Office workers and people at home replace the casters on their swivel chairs because the old ones drag, clog or scar wood floors. They need a swivel caster wheel that they can change themselves: pull the old one out of the chair's base, push the new one in by hand. It is sold in sets of five, for chairs with the common plain 7/16 x 7/8 inch socket.

The chair is rolled, turned and sat on hard all day, indoors, on wood, tile and low carpet, among dust and hair. It crosses cables and door strips. When it is lifted, the casters must stay in. The wheel must follow whichever way the chair is pushed. No brake is wanted.

The sockets exist already: 11.1 mm bore (up to 11.3 mm when worn), 22.2 mm deep, with a chamfered mouth in a flat face 20 mm across.

| Need | Target or limit |
|---|---|
| Yearly volume | 1,000,000 casters |
| Load on one caster | 140 lb (63.5 kg, 623 N) |
| Pull that it must resist in the socket | 5 lb (22 N) |
| Push to fit it, no tools | 200 N at most |
| Floor to the chair's flat face | 85 to 105 mm |
| Wheel diameter | 65 mm or more |
| Reach from the swivel axis, any direction | 70 mm at most |
| Swivel | Full turns, free both ways |
| Force to keep one loaded caster rolling on a hard floor | 10 N at most |
| Floors | No marks or dents on wood |
| Life | 5 years of daily office use |
| Mass | 280 g at most |
| Factory cost, assembled | 1.50 US dollars at most |

**Design reasoning**

**What the chair does to the caster**

1. Three cases govern. Sitting pushes the wheel up with 623 N. Lifting pulls the caster down with 22 N. Pushing the chair must turn the wheel into line, so the axle has to trail behind the swivel axis. That trail turns the sitting load into a tipping moment on the swivel.

**Wheel size, trail and height**

2. The wheel is 75 mm across. An 85 mm wheel would lift the axle by 5 mm and need 5 mm more above it, which takes the height from 95 to 105 mm, the limit with nothing left.

3. The trail is 23 mm. The reach is then 23 + 37.5 = 60.5 mm. The reach limit would allow 32.5 mm, but the moment would grow from 623 x 23 = 14.3 N·m to 20.2 N·m, all of it carried by the swivel and the stem.

4. One wheel runs on two ball bearings. A plain bore on a 6 mm axle drags 0.2 x 623 x 3 / 37.5 = 10 N, the whole allowance before the tread adds its share. Twin wheels, each held true by two ball bearings, would need four, which works against the cost aim. Two standard 608 bearings (8 x 22 x 7 mm) do the job.

**A swivel that is loaded outside its own ring**

5. The load acts 23 mm from the axis. A single ball row that enclosed it would need a circle over 46 mm across, and something else to hold the fork when the chair is lifted. Two small rows do both. Twenty 4 mm balls run above the fork's crown on a 27 mm circle, and sixteen run below on a 22 mm circle. Taken as one push on each row, the lower carries 623 x (23 - 13.5) / (13.5 + 11) = 242 N and the upper 865 N. The worst upper ball is estimated at 260 N.

6. The crown is 2 mm strip with a track 0.5 mm deep in each face. The rows lie on different circles, so 1.5 mm of steel stays under each track. The tracks have a 2.05 mm radius and wrap the balls about 40 degrees to each side, which also centres the fork.

7. Cap and cup, the fixed races, are 1.5 mm strip. Their centres meet face to face through the crown's 18.5 mm hole. Riveting clamps this solid stack, so it cannot squeeze the balls. The formed depths leave 0.2 mm of axial play, or about 0.15 mm once cap and fork are painted.

**Staying in a plain socket**

8. The stem is 11 mm across and 22 mm long. A 17 mm collar takes the chair's weight. At the collar the stem sees a nominal 14,300 / 131 = 110 MPa in bending.

9. Two loose split rings of 1.25 mm spring wire grip the socket. They are 11.6 mm across when free, and the socket closes them to 11.1 mm. A single ring of 1.4 mm wire, 11.5 mm across, would hold 43 N at a friction of 0.2 and 26 N at 0.12, but a worn socket would halve these to about 21.5 and 13 N, which both miss the 22 N. Two such rings would take about 160 + 43 = 203 N to fit, over the limit, as the second enters against the first one's friction.

10. Grip goes with the wire's fourth power and with how far the socket closes the ring, and against the cube of the ring's mean radius. In a worn socket each thinner, wider ring therefore keeps 0.64 x 0.93 x 0.3 / 0.4 = 0.45 of the thicker one's 26 N, and the two hold 23 N. Fitting them is estimated at 140 + 32 = 172 N.

11. The grooves have an 8.5 mm floor and start 13 and 16 mm above the collar, where most of the bending has passed into the socket. If it fades evenly to nothing at 20 mm, the lower groove sees 14,300 x 7 / 20 / 60 = 83 MPa, nominally less than the stem at the collar. Neither sum counts the collar's 0.3 mm fillet, the grooves' sharp corners or fatigue; these, and the riveted 8 mm tail, have to be worked out before release.

**Fork, wheel and axle**

12. The fork is one steel pressing. A moulded fork would need separate hard races, two more pieces against the cost aim. The legs stand 27 mm apart and leave 1.5 mm on each side of the 24 mm wheel. The sides bulge to a 15.8 mm inner radius round the cup, whose radius is 14.55 mm.

13. The hub is glass-filled polypropylene. It holds over 20 cm³, so the same shape in zinc (6.7 against 1.1 g/cm³) would add over 110 g and break the mass limit.

14. The tread is polyurethane, for the floor's sake. It does not bond to polypropylene, so it runs through 15 openings in a ring buried inside it. Its oval crown touches the floor in the middle and scrubs less than a flat tread as the wheel swivels.

15. The axle is a 6 mm rivet. Each bearing sits 6 mm inboard of its leg's middle, so bending is 311.5 x 6 / 21.2 = 88 MPa. Flanged bushes fill the 8 mm bearing bores and space the wheel from the legs. With a 10 mm spacer they make a solid column: 1.5 + 7 + 10 + 7 + 1.5 = 27 mm. The rivet clamps that column and not the balls, as long as the spacer is no shorter than the hub's shoulders are apart, which their tolerances must ensure.

**Making a million a year**

- Stem: C10C wire, cold-headed; the grooves are turned, because dies cannot release an undercut. Zinc plated.
- Grip rings: bent from spring wire, plated, then baked.
- Cap: 16MnCr5 strip, since it carries the heavier row; blanked, dished, pierced, case-hardened, painted.
- Cup: S235 strip, drawn, formed, pierced, carbonitrided, blackened.
- Fork: S235 strip, blanked, drawn, coined, trimmed, pierced, carbonitrided, painted. The axle holes are pierced after forming, to stay in line.
- Hub: injection-moulded, opening along the axle, with 1 degree of draft from the middle plane but straight bearing seats. The central sprue is drilled out.
- Tread: injected over the hub, gated on a flat side that is then faced.
- Spacer, bushes, axle: C10C, cold-formed, zinc plated.
- Bought: balls and 608 bearings.

**Building it: wheel set and swivel, then the two together**

1. Mould the tread over the hub and face off the gate.
2. Press in one bearing, drop in the spacer, press in the other, on the outer rings only. Add the bushes.
3. Stand the stem on its tip. Add the cap, grease and upper balls, then the fork with its legs up.
4. Add grease, lower balls and cup. Rivet the stem's tail while the wheel is not yet in the way.
5. Slide the wheel between the legs, fit the axle and roll its tip over.
6. Snap on the two grip rings, check swivel and spin, and pack in fives.

**Check against the brief**

- Volume: every process suits a million a year.
- Socket: met; 11 x 22 mm in 11.1 x 22.2 mm, with a 17 mm collar on the 20 mm face.
- Height: met, 95 mm (85 to 105).
- Wheel: met, 75 mm (65 or more).
- Reach: met, 60.5 mm (70 at most).
- Swivel: met; nothing stops it in either direction.
- Mass: met by estimate, about 240 g (280 at most).
- 623 N load: to be tested. Stress under the crown's hard case is estimated at 330 to 450 MPa, and the core yields near 450. A hard drop into the chair may mark the track; if it does, the crown needs thicker strip or a stronger core.
- 22 N pull: to be tested, in a new socket and in a worn one of 11.3 mm. The estimate for the two rings is 64 N at a friction of 0.2 and 39 N at 0.12. A worn socket leaves three fifths of these, about 38 and 23 N, and the second has next to nothing in hand. A chair that loses a caster when lifted can tip the next person who sits down, so the caster is not released until it passes in the worn socket.
- Fitting push: to be tested with both rings; the estimate is 172 N.
- Rolling force: to be tested; the tread now decides it.
- Floor marks: to be tested.
- Dust, hair, low carpet, cables and door strips: to be tested. The 608s are shielded, but hair can enter the swivel and wind round the bushes; if it does, both need guards.
- Life: to be tested. The swivel is unsealed, its tracks are coated and not ground, and the tread is keyed, not bonded.
- Cost: not costed, so the 1.50 US dollars are not shown; prices for pieces and assembly are still needed. One-piece fork, rivets instead of screws, and standard bearings serve it.

Besides the spacer's length, three tolerances need watching. Moulded bearing seats may scatter by more than their 0.1 mm interference allows. In a socket of exactly 11.0 mm the grip rings just touch their grooves' floors. And the rings' free width may run from 11.6 to 11.65 mm but no lower: at 11.55 mm they would hold only about 19 N in a worn socket at the lower friction, while at 11.65 mm the fitting push already nears 194 N. Bent wire will hardly keep within 0.05 mm, so the rings must be gauged and sorted, or redrawn to allow a wider band.

design.py (build123d, millimetres) builds the pieces and their assembly, and ends with product, the parts list, where each made piece names the folder of its shop programs. Its other words: bodies: what moves as one, the first standing still; joins: how the copies of a body hold; joints: a tree, each at 0 in the pose drawn; flexible: thin and springy; order: each copy with the way it comes from, and how far; show: about six seconds of the product at work; stands: false if it is held, hung or bolted down; mounted: what a wall, door or bench holds; set: formed after fitting; part_of: the larger machine; carries: the load of its use; yearly: how many are made in a year; spec: the ratings, loads, sizes and flows of such a product.

FILE: design.py
"""75 mm office chair caster: grip-ring stem, two-row ball swivel, pressed fork, skate-type wheel."""
from math import acos, cos, degrees, radians, sin, sqrt, tan

from build123d import *


# Tread and bearings
WHEEL_D, WHEEL_W = 75, 24
FLAT_R, FLAT_STEP = 26.5, 0.3  # the tread's flat side ends in a small step
TREAD_OVAL = 16  # radial half axis of the tread's oval section
BEARING_BORE, BEARING_D, BEARING_W = 8, 22, 7  # ball bearing 608-ZZ, ISO 15
INNER_RING_D, SHIELD_BORE, SHIELD_D, SHIELD_DEPTH = 12.5, 12.7, 19.4, 0.3
CRIMP_R, CRIMP_W, CRIMP_SLITS, SLIT_W = 8.8, 0.8, 12, 0.2  # the shield's rim is slit, and crimped in along a channel

# Hub
SEAT_D = BEARING_D - 0.1  # straight press seat for the 608
SEAT_Z = WHEEL_W / 2 - BEARING_W  # the hub's shoulders and the spacer's ends both lie here
HUB_BORE = 20  # its shoulders touch the outer rings only
SCALLOP_R, SCALLOP_AT = 5, 5.8  # a scallop in that bore cores out the root of each spoke
PILOT_D, PILOT_WEB = 11.8, 2  # a web between the bearings keeps the spacer in line until the bushes enter it
BOSS_R, RIM_IN_R, RIM_OUT_R = 12.5, 20.5, 22
DISH = 2.5  # the spokes fall this far toward the rim
DRAFT, HUB_FILLET = 1, 0.8
SPOKES = 5
WINDOW_IN_R, WINDOW_OUT_R, WINDOW_ARC_R = 13.3, 19.5, 9
SLOT_W, SLOT_IN_R, SLOT_Z = 3.6, 14, 9  # the shallow slot in each spoke
POCKET_W, POCKET_IN_R = 3, 15.4  # the deep pocket in its floor
POCKET_WEB = 2  # between the pockets of the two sides
ANCHOR_R, ANCHOR_W = 29.5, 8  # ring buried in the tread
KEYS, KEY_IN_R, KEY_OUT_R, KEY_RIB = 15, 23, 26.5, 2.5  # openings in it that the tread runs through

# Fork; heights in fork and swivel count from the crown's top
OFFSET, AXLE_DROP = 23, 51.5  # the axle behind the swivel axis and under the crown
CROWN_HEIGHT = WHEEL_D / 2 + AXLE_DROP
FORK_T, LEG_GAP = 2, 27
LEG_Y = LEG_GAP / 2 + FORK_T
CROWN_R, SKIRT_H = 17.8, 9
CORNER_R, BLEND_R = 3.6, 3
BRIDGE_DROP, BRIDGE_SLOPE = 4, 6  # over the axle; the bridge falls to the rear
LEG_END_R, FRONT_SLOPE, REAR_SLOPE, SKIRT_BLEND_R = 6.5, 32, 6, 6
CROWN_HOLE = 18.5

# Swivel
BALL_D, UPPER_BALLS, UPPER_R = 4, 20, 13.5
LOWER_BALLS, LOWER_R = 16, 11
TRACK_R = BALL_D / 2 + 0.05  # room for coat and play
TRACK_DEPTH = 0.5  # coined into each face of the crown; a track wraps its balls about 40 degrees to both sides of the load
UPPER_Z = TRACK_R - TRACK_DEPTH
LOWER_Z = -FORK_T - UPPER_Z
RACE_T, RACE_BEND_R = 1.5, 1.5  # strip of cap and cup, and its inner bend radius
CAP_D, CAP_RIM_SLOPE = 35, 62
CAP_GAP = 1.3  # under the cap's rim and its centre; the cup meets it there, and their formed depths set the swivel's play

# Stem and grip rings
STEM_D, STEM_L = 11, 22  # for the 7/16 x 7/8 inch chair socket
TIP_L, TIP_TAPER, TIP_FILLET = 1.8, 35, 0.8
GROOVE_D, GROOVE_W, GROOVES_Z = 8.5, 1.8, (13, 16)  # just deep enough for the rings to close flush, so that they cannot hang out far enough to hook
COLLAR_Z = 6  # the chair rests here
COLLAR_D, COLLAR_H, COLLAR_FILLET = 17, COLLAR_Z - CAP_GAP - RACE_T, 0.5
TAIL_D, TAIL_HEAD_D, TAIL_HEAD_H, TAIL_FILLET = 8, 11, 2.2, 1  # riveted kingpin
RING_WIRE, RING_D = 1.25, 11.6  # the socket closes both rings to 11.1, and their friction there holds the caster
RING_SPLIT, RING_SPLIT_AT = 116, -73
RING_R = (RING_D - RING_WIRE) / 2

# Axle set
AXLE_HEAD_D, AXLE_HEAD_H, AXLE_HEAD_RIM = 9.5, 1.8, 0.7
AXLE_D, AXLE_TIP_BORE, AXLE_TIP_DEPTH = 6, 4, 1
CLINCH_D, CLINCH_H, CLINCH_FILLET = 9, 1.2, 0.9  # the rolled tip
HOLE_PLAY = 0.2  # of the axle and the tail in their holes
BUSH_D, BUSH_L, FLANGE_D = BEARING_BORE - 0.05, 10, 11.5  # slip fit in the 608, whose inner ring stands still and is clamped
FLANGE_H = (LEG_GAP - WHEEL_W) / 2  # the legs spring to take the wheel set, and the axle draws them tight
BUSH_LEAD = 0.5  # the sleeve's chamfer finds the spacer, the flange's spreads the legs
SPACER_D, SPACER_BORE = 11, 8.2

EDGE = 0.3  # lead-ins and broken edges
UPRIGHT = (Align.CENTER, Align.CENTER, Align.MIN)


def make_stem(head_d=TAIL_HEAD_D, head_h=TAIL_HEAD_H):
    """Origin on the collar's top; the sizes of the tail's head give the stem before or after riveting."""
    r, stack = STEM_D / 2, 2 * RACE_T
    grip = -COLLAR_H - stack
    with BuildPart() as stem:
        with BuildSketch(Plane.XZ) as section:
            Polygon((0, -COLLAR_H), (COLLAR_D / 2, -COLLAR_H), (COLLAR_D / 2, 0), (r, 0), (r, STEM_L - TIP_L),
                    (r - TIP_L * tan(radians(TIP_TAPER)), STEM_L), (0, STEM_L), align=None)
            fillet(section.vertices().group_by(Axis.X)[-1], COLLAR_FILLET)
            fillet(section.vertices().sort_by_distance((r, STEM_L, 0))[:2], TIP_FILLET)
            fillet(section.vertices().sort_by_distance((r, 0, 0))[0], EDGE)
            for groove_z in GROOVES_Z:
                with Locations((GROOVE_D / 2, groove_z)):
                    Rectangle(r, GROOVE_W, align=Align.MIN, mode=Mode.SUBTRACT)
                chamfer(section.vertices().sort_by_distance((r, groove_z + GROOVE_W, 0))[0], EDGE)
            with Locations((0, grip)):
                Rectangle(TAIL_D / 2, stack, align=Align.MIN)
                Rectangle(head_d / 2, head_h, align=(Align.MIN, Align.MAX))
            fillet(section.vertices().sort_by_distance((head_d / 2, grip - head_h, 0))[0], TAIL_FILLET)
        revolve(axis=Axis.Z)
    return stem.part


def make_grip_ring():
    """Open ring of spring wire, free of the socket; its split faces +x."""
    with BuildPart() as ring:
        with BuildSketch(Plane.XZ.rotated((0, 0, RING_SPLIT / 2))):
            with Locations((RING_R, 0)):
                Circle(RING_WIRE / 2)
        revolve(axis=Axis.Z, revolution_arc=360 - RING_SPLIT)
    return ring.part


def cap_line():
    """Middle of the cap's strip: a dished centre, the track over the upper balls, and the rim before trimming."""
    bend, track, floor = RACE_BEND_R + RACE_T / 2, TRACK_R + RACE_T / 2, CAP_GAP + RACE_T / 2
    rise = acos(1 - (UPPER_Z + track - floor) / (bend + track))
    with BuildLine() as line:
        centre = Line((0, floor), (UPPER_R - (bend + track) * sin(rise), floor))
        dish = JernArc(centre @ 1, centre % 1, bend, degrees(rise))
        groove = JernArc(dish @ 1, dish % 1, track, -degrees(rise) - CAP_RIM_SLOPE)
        PolarLine(groove @ 1, 2 * RACE_T, -CAP_RIM_SLOPE)
    return line.wire()


def cup_line():
    """Middle of the cup's strip: a raised centre that houses the rivet, and the track under the lower balls."""
    bend, track, top = RACE_BEND_R + RACE_T / 2, TRACK_R + RACE_T / 2, CAP_GAP - RACE_T / 2
    with BuildLine() as line:
        centre = Line((0, top), (LOWER_R - track - bend, top))
        corner = JernArc(centre @ 1, centre % 1, bend, -90)
        wall = Line(corner @ 1, (LOWER_R - track, LOWER_Z))
        JernArc(wall @ 1, wall % 1, track, 180)
    return line.wire()


def race(line):
    """A round pressing of that section, pierced for the stem's tail."""
    with BuildPart() as dish:
        with BuildSketch(Plane.XZ):
            trace(line, line_width=RACE_T)
        revolve(axis=Axis.Z)
        Hole((TAIL_D + HOLE_PLAY) / 2)
    return dish.part


def make_cap():
    with BuildPart() as cap:
        add(race(cap_line()))
        with Locations((0, 0, CAP_GAP)):
            Cylinder(CAP_D / 2, COLLAR_Z, align=UPRIGHT, mode=Mode.INTERSECT)
    return cap.part


def make_cup():
    return race(cup_line())


def make_ball():
    with BuildPart() as ball:
        Sphere(BALL_D / 2)
    return ball.part


def fork_form(depth):
    """The solid under the fork's outer skin (depth 0) or inner skin (depth FORK_T): bridge and legs, blended into the crown."""
    r, corner, foot = CROWN_R - depth, CORNER_R - depth, -AXLE_DROP - 2 * LEG_END_R
    bridge = -BRIDGE_DROP - depth / cos(radians(BRIDGE_SLOPE))
    fall = OFFSET * tan(radians(BRIDGE_SLOPE))
    with BuildPart() as form:
        with BuildSketch(Plane.XZ):
            Polygon((-2 * OFFSET, foot), (0, foot), (0, bridge + fall), (-2 * OFFSET, bridge - fall), align=None)
        extrude(amount=LEG_Y - depth, both=True)
        fillet(form.faces().sort_by(Axis.Z)[-1].edges().group_by(SortBy.LENGTH)[-1], corner)
        with BuildSketch(Plane.XZ):
            with BuildLine():
                Polyline((0, foot), (r, foot), (r, -CORNER_R))
                shoulder = JernArc((r, -CORNER_R), (0, 1), corner, 90)
                Polyline(shoulder @ 1, (0, -depth), (0, foot))
            make_face()
        revolve(axis=Axis.Z)
        fillet(form.edges(Select.NEW).filter_by_position(Axis.Z, foot + 1, 0), BLEND_R + depth)
    return form.part


def ball_tracks():
    """The two rings that the dies coin into the crown, upper and lower."""
    return Pos(0, 0, UPPER_Z) * Torus(UPPER_R, TRACK_R), Pos(0, 0, LOWER_Z) * Torus(LOWER_R, TRACK_R)


def fork_outline():
    """The fork from the side: two straight edges that touch the leg's round end, and the skirt."""
    axle = Vector(-OFFSET, -AXLE_DROP)
    rear = axle + Vector(-LEG_END_R, 0).rotate(Axis.Z, -REAR_SLOPE)
    front = axle + Vector(LEG_END_R, 0).rotate(Axis.Z, -FRONT_SLOPE)
    with BuildSketch() as side:
        with BuildLine():
            rear_edge = PolarLine(rear, UPPER_Z - rear.Y, 90 - REAR_SLOPE, length_mode=LengthMode.VERTICAL)
            front_edge = PolarLine(front, -SKIRT_H - front.Y, 90 - FRONT_SLOPE, length_mode=LengthMode.VERTICAL)
            Polyline(front_edge @ 1, (2 * CROWN_R, -SKIRT_H), (2 * CROWN_R, UPPER_Z), rear_edge @ 1)
            ThreePointArc(rear, axle - Vector(0, LEG_END_R), front)
        make_face()
        fillet(side.vertices().sort_by_distance(front_edge @ 1)[0], SKIRT_BLEND_R)
    return side.sketch


def make_fork():
    outside, inside, tracks, outline = fork_form(0), fork_form(FORK_T), ball_tracks(), fork_outline()
    with BuildPart() as fork:
        add(outside)
        add(inside, mode=Mode.SUBTRACT)
        add(tracks, mode=Mode.SUBTRACT)
        with BuildSketch(Plane.XZ):
            add(outline)
        extrude(amount=2 * CROWN_R, both=True, mode=Mode.INTERSECT)
        Hole(CROWN_HOLE / 2)
        with Locations(Location((-OFFSET, 0, -AXLE_DROP), (90, 0, 0))):
            Hole((AXLE_D + HOLE_PLAY) / 2)
    return fork.part


def make_hub():
    """Axis along z, drafted both ways from the parting at z = 0."""
    half, lean = WHEEL_W / 2, tan(radians(DRAFT))
    with BuildPart() as hub:
        with BuildSketch(Plane.XZ) as section:
            Polygon((PILOT_D / 2, 0), (RIM_OUT_R + half * lean, 0), (RIM_OUT_R, half), (RIM_IN_R, half), (RIM_IN_R - DISH * lean, half - DISH),
                    (BOSS_R, half - EDGE), (BOSS_R - EDGE, half), (SEAT_D / 2 + EDGE, half), (SEAT_D / 2, half - EDGE), (SEAT_D / 2, SEAT_Z),
                    (HUB_BORE / 2, SEAT_Z), (HUB_BORE / 2 - SEAT_Z * lean, PILOT_WEB / 2), (PILOT_D / 2, PILOT_WEB / 2), align=None)
            fillet(section.vertices().sort_by_distance((RIM_IN_R, half - DISH, 0))[0], EDGE)
        revolve(axis=Axis.Z)
        with PolarLocations(SCALLOP_AT, SPOKES, start_angle=180), Locations((0, 0, PILOT_WEB / 2)):
            Cone(SCALLOP_R, SCALLOP_R + SEAT_Z * lean, SEAT_Z, align=UPRIGHT, mode=Mode.SUBTRACT)
        with BuildSketch() as windows:
            with PolarLocations(WINDOW_IN_R + WINDOW_ARC_R, SPOKES):
                Circle(WINDOW_ARC_R)
            Circle(WINDOW_OUT_R, mode=Mode.INTERSECT)
            fillet(windows.vertices(), HUB_FILLET)
        extrude(amount=half, taper=-DRAFT, mode=Mode.SUBTRACT)
        for inner_r, outer_r, width, floor in ((SLOT_IN_R, WINDOW_OUT_R + EDGE, SLOT_W, SLOT_Z), (POCKET_IN_R, WINDOW_OUT_R, POCKET_W, POCKET_WEB / 2)):
            with BuildSketch(Plane.XY.offset(floor)) as slots:
                with PolarLocations(inner_r + outer_r / 2, SPOKES, start_angle=180):
                    SlotOverall(outer_r, width)
                Circle(outer_r, mode=Mode.INTERSECT)
                fillet([v for v in slots.vertices() if Vector(v).length > outer_r - EDGE], HUB_FILLET)
            extrude(amount=half - floor, taper=-DRAFT, mode=Mode.SUBTRACT)
        dish = max(hub.faces(), key=lambda face: len(face.inner_wires()))
        fillet([edge for edge in dish.edges() if not edge.is_closed and edge.geom_type != GeomType.LINE], EDGE)  # mouths of windows and slots
        with BuildSketch():
            Circle(ANCHOR_R)
            Circle(RIM_IN_R, mode=Mode.SUBTRACT)
        extrude(amount=ANCHOR_W / 2, taper=DRAFT)
        with BuildSketch() as keys:
            Circle(KEY_OUT_R)
            Circle(KEY_IN_R, mode=Mode.SUBTRACT)
            with PolarLocations(KEY_IN_R, KEYS):
                Rectangle(KEY_IN_R / 2, KEY_RIB, mode=Mode.SUBTRACT)
            fillet(keys.vertices(), HUB_FILLET)
        extrude(amount=ANCHOR_W / 2, taper=-DRAFT, mode=Mode.SUBTRACT)
        mirror(about=Plane.XY)
    return hub.part


def tread_form():
    """The wheel's outer shape, solid to the axis: an oval crown between two flat sides."""
    centre = WHEEL_D / 2 - TREAD_OVAL
    across = (WHEEL_W / 2 - FLAT_STEP) / sqrt(1 - ((FLAT_R - centre) / TREAD_OVAL) ** 2)
    with BuildPart() as form:
        with BuildSketch(Plane.XZ):
            with Locations((centre, 0)):
                Ellipse(TREAD_OVAL, across)
            Rectangle(2 * FLAT_R, WHEEL_D, mode=Mode.SUBTRACT)
            Rectangle(FLAT_R, WHEEL_W, align=(Align.MIN, Align.CENTER))
        revolve(axis=Axis.Z)
    return form.part


def make_tread():
    form, hub = tread_form(), make_hub()
    with BuildPart() as tread:
        add(form)
        Hole((RIM_IN_R + RIM_OUT_R) / 2)
        add(hub, mode=Mode.SUBTRACT)
    return tread.part


def tube(outside, bore, length):
    with BuildPart() as ring:
        Cylinder(outside / 2, length, align=UPRIGHT)
        Hole(bore / 2)
    return ring.part


def make_inner_ring():
    return tube(INNER_RING_D, BEARING_BORE, BEARING_W)


def make_outer_ring():
    """With its two sunk shields."""
    with BuildPart() as ring:
        add(tube(BEARING_D, SHIELD_BORE, BEARING_W))
        with Locations((0, 0, 0), (0, 0, BEARING_W)):
            Cylinder(SHIELD_D / 2, 2 * SHIELD_DEPTH, mode=Mode.SUBTRACT)
        with BuildSketch(Plane.XY, Plane.XY.offset(BEARING_W)):
            Circle(CRIMP_R + CRIMP_W / 2)
            with PolarLocations(CRIMP_R, CRIMP_SLITS):
                Rectangle(CRIMP_R, SLIT_W)
            Circle(SHIELD_D / 2, mode=Mode.INTERSECT)
            Circle(CRIMP_R - CRIMP_W / 2, mode=Mode.SUBTRACT)
        extrude(amount=2 * SHIELD_DEPTH, both=True, mode=Mode.SUBTRACT)
    return ring.part


def make_spacer():
    return tube(SPACER_D, SPACER_BORE, 2 * SEAT_Z)


def make_bush():
    """The flange's underside is at z = 0; the sleeve runs through a bearing into the spacer."""
    with BuildPart() as bush:
        Cylinder(FLANGE_D / 2, FLANGE_H, align=UPRIGHT)
        Cylinder(BUSH_D / 2, BUSH_L, align=(Align.CENTER, Align.CENTER, Align.MAX))
        chamfer([bush.edges().sort_by(Axis.Z)[end] for end in (0, -1)], BUSH_LEAD)
        Hole((AXLE_D + HOLE_PLAY) / 2)
    return bush.part


def make_axle():
    """A long semi-tubular rivet, as set; the head's underside is at z = 0."""
    r, bore, grip, rim = AXLE_D / 2, AXLE_TIP_BORE / 2, -2 * LEG_Y, (AXLE_HEAD_D / 2, AXLE_HEAD_RIM)
    with BuildPart() as axle:
        with BuildSketch(Plane.XZ) as section:
            with BuildLine():
                Polyline((0, AXLE_HEAD_H), (0, grip + AXLE_TIP_DEPTH), (bore, grip + AXLE_TIP_DEPTH), (bore, grip - CLINCH_H),
                         (CLINCH_D / 2, grip - CLINCH_H), (CLINCH_D / 2, grip), (r, grip), (r, 0), (AXLE_HEAD_D / 2, 0), rim)
                TangentArc((0, AXLE_HEAD_H), rim, tangent=(1, 0))
            make_face()
            fillet(section.vertices().group_by(Axis.Y)[0], CLINCH_FILLET)
        revolve(axis=Axis.Z)
    return axle.part


if __name__ == "__main__":
    ball, bush, inner_ring, outer_ring = make_ball(), make_bush(), make_inner_ring(), make_outer_ring()
    grip_ring = make_grip_ring()
    crown = Location((0, 0, CROWN_HEIGHT))
    collar = crown * Pos(0, 0, COLLAR_Z)
    wheel = Location((-OFFSET, 0, WHEEL_D / 2), (90, 0, 0))
    sides = [wheel, wheel * Rot(180, 0, 0)]
    assembly = Compound(children=[
        collar * make_stem(),  # Stem-1
        *[collar * Location((0, 0, groove_z + RING_WIRE / 2), (0, 0, RING_SPLIT_AT)) * grip_ring for groove_z in GROOVES_Z],  # Grip ring
        crown * make_cap(),  # Cap-1
        crown * make_cup(),  # Cup-1
        *[crown * Pos(0, 0, UPPER_Z) * place * ball for place in PolarLocations(UPPER_R, UPPER_BALLS)],  # Upper ball
        *[crown * Pos(0, 0, LOWER_Z) * place * ball for place in PolarLocations(LOWER_R, LOWER_BALLS)],  # Lower ball
        crown * make_fork(),  # Fork-1
        wheel * make_hub(),  # Hub-1
        wheel * make_tread(),  # Tread-1
        *[side * Pos(0, 0, SEAT_Z) * outer_ring for side in sides],  # Bearing outer ring
        *[side * Pos(0, 0, SEAT_Z) * inner_ring for side in sides],  # Bearing inner ring
        wheel * Pos(0, 0, -SEAT_Z) * make_spacer(),  # Spacer-1
        *[side * Pos(0, 0, WHEEL_W / 2) * bush for side in sides],  # Bush
        wheel * Pos(0, 0, LEG_Y) * make_axle(),  # Axle-1
    ])

upper_balls = [f"Upper ball-{n + 1}" for n in range(UPPER_BALLS)]
lower_balls = [f"Lower ball-{n + 1}" for n in range(LOWER_BALLS)]
grip_rings = [f"Grip ring-{n + 1}" for n in range(len(GROOVES_Z))]
bearings = [[f"Bearing {part}-{n}" for part in ("outer ring", "inner ring")] for n in (1, 2)]
NEAR, FAR, ABOVE, BELOW = [0, -1, 0], [0, 1, 0], [0, 0, 1], [0, 0, -1]
RATED_LOAD, RATED_PULL = 623, 22  # newtons: 63.5 kg, and the pull under which nothing may leave the chair

product = {
    "name": "Office chair swivel caster, 75 mm",
    "yearly": 1000000,
    "pieces": {
        "Stem": {"folder": "stem", "material": "cold-heading steel C10C", "finish": "zinc steel", "set": True},
        "Grip ring": {"folder": "grip_ring", "material": "spring steel", "finish": "zinc steel", "flexible": True},
        "Cap": {"folder": "cap", "material": "case-hardening steel 16MnCr5", "finish": "black paint"},
        "Cup": {"folder": "cup", "material": "mild steel S235", "finish": "blackened steel"},
        "Fork": {"folder": "fork", "material": "mild steel S235", "finish": "black paint"},
        "Hub": {"folder": "hub", "material": "PP-GF30", "finish": "black plastic"},  # glass-filled against creep
        "Tread": {"folder": "tread", "material": "TPU", "finish": "#0c0d12 plastic"},
        "Spacer": {"folder": "spacer", "material": "cold-heading steel C10C", "finish": "zinc steel"},
        "Bush": {"folder": "bush", "material": "cold-heading steel C10C", "finish": "zinc steel"},
        "Axle": {"folder": "axle", "material": "cold-heading steel C10C", "finish": "zinc steel", "set": True},
        "Upper ball": {"bought": f"BALL {BALL_D}", "finish": "steel"},
        "Lower ball": {"bought": f"BALL {BALL_D}", "finish": "steel"},
        "Bearing outer ring": {"bought": "BEARING 608", "finish": "brass", "grams": 9},
        "Bearing inner ring": {"bought": "BEARING 608", "grams": 3},
    },
    "bodies": {
        # The balls roll round at about half the fork's speed, and the grip rings are free to turn in their grooves
        "stem": ["Stem-1", *grip_rings, "Cap-1", "Cup-1", *upper_balls, *lower_balls],
        "fork": ["Fork-1", "Axle-1", "Bush-1", "Bush-2", "Spacer-1", *[inner for outer, inner in bearings]],
        "wheel": ["Hub-1", "Tread-1", *[outer for outer, inner in bearings]],
    },
    "joins": [
        ["Stem-1", "Cup-1", "stake"],  # the riveted tail clamps cup and cap against the collar
        *[[ring, "Stem-1", "snap"] for ring in grip_rings],
        ["Axle-1", "Fork-1", "stake"],  # the rolled tip clamps legs, bushes, inner rings and spacer
        ["Tread-1", "Hub-1", "overmould"],
        *[[outer, "Hub-1", "press"] for outer, inner in bearings],
    ],
    "joints": [
        {"name": "swivel", "type": "hinge", "on": "stem", "moves": "fork", "at": [0, 0, CROWN_HEIGHT], "axis": ABOVE},
        {"name": "wheel", "type": "hinge", "on": "fork", "moves": "wheel", "at": [-OFFSET, 0, WHEEL_D / 2], "axis": FAR},
    ],

    "order": [
        # The swivel is built upside down, and each row of balls is metered into grease at once
        {"put": ["Stem-1"]},
        {"put": ["Cap-1"], "from": BELOW, "travel": 20},
        *[{"put": upper_balls[n::2], "from": BELOW, "travel": 20} for n in range(2)],
        {"put": ["Fork-1"], "from": BELOW, "travel": 20},
        *[{"put": lower_balls[n::2], "from": BELOW, "travel": 65} for n in range(2)],
        {"put": ["Cup-1"], "from": BELOW, "travel": 65},  # the tail is riveted now, before the wheel covers it
        {"group": "wheel set", "steps": [
            {"put": ["Hub-1"]},
            {"put": ["Tread-1"], "from": NEAR, "travel": 30},  # it is moulded round the hub and has no way in
            {"put": bearings[1], "from": FAR, "travel": 15},
            {"put": ["Spacer-1"], "from": NEAR, "travel": 25},
            {"put": bearings[0], "from": NEAR, "travel": 15},
            {"put": ["Bush-1"], "from": NEAR, "travel": 15},
            {"put": ["Bush-2"], "from": FAR, "travel": 15},
        ]},
        {"put": ["@wheel set"], "from": BELOW, "travel": 50},
        {"put": ["Axle-1"], "from": NEAR, "travel": 40},
        {"put": grip_rings, "from": Vector(-1, 0, 0).rotate(Axis.Z, RING_SPLIT_AT), "travel": 15},
    ],
    "show": [
        {"move": {"wheel": 720}, "seconds": 2, "steady": True},
        {"move": {"swivel": 180, "wheel": 1080}, "seconds": 2},
        {"move": {"swivel": 360, "wheel": 1440}, "seconds": 2},
    ],
    "stands": False,
    "mounted": ["Stem-1"],
    "part_of": "office chair",
    "carries": [{"on": ["Tread-1"], "newtons": RATED_LOAD, "way": ABOVE}],  # the floor pushes up, the chair holds the stem
    "spec": {"size": [None, None, 117], "grams": 240,
             "loads": [{"on": "Tread-1", "newtons": newtons, "way": way, "at": [-OFFSET, 0, 0]} for newtons, way in ((RATED_LOAD, ABOVE), (RATED_PULL, BELOW))]},
}
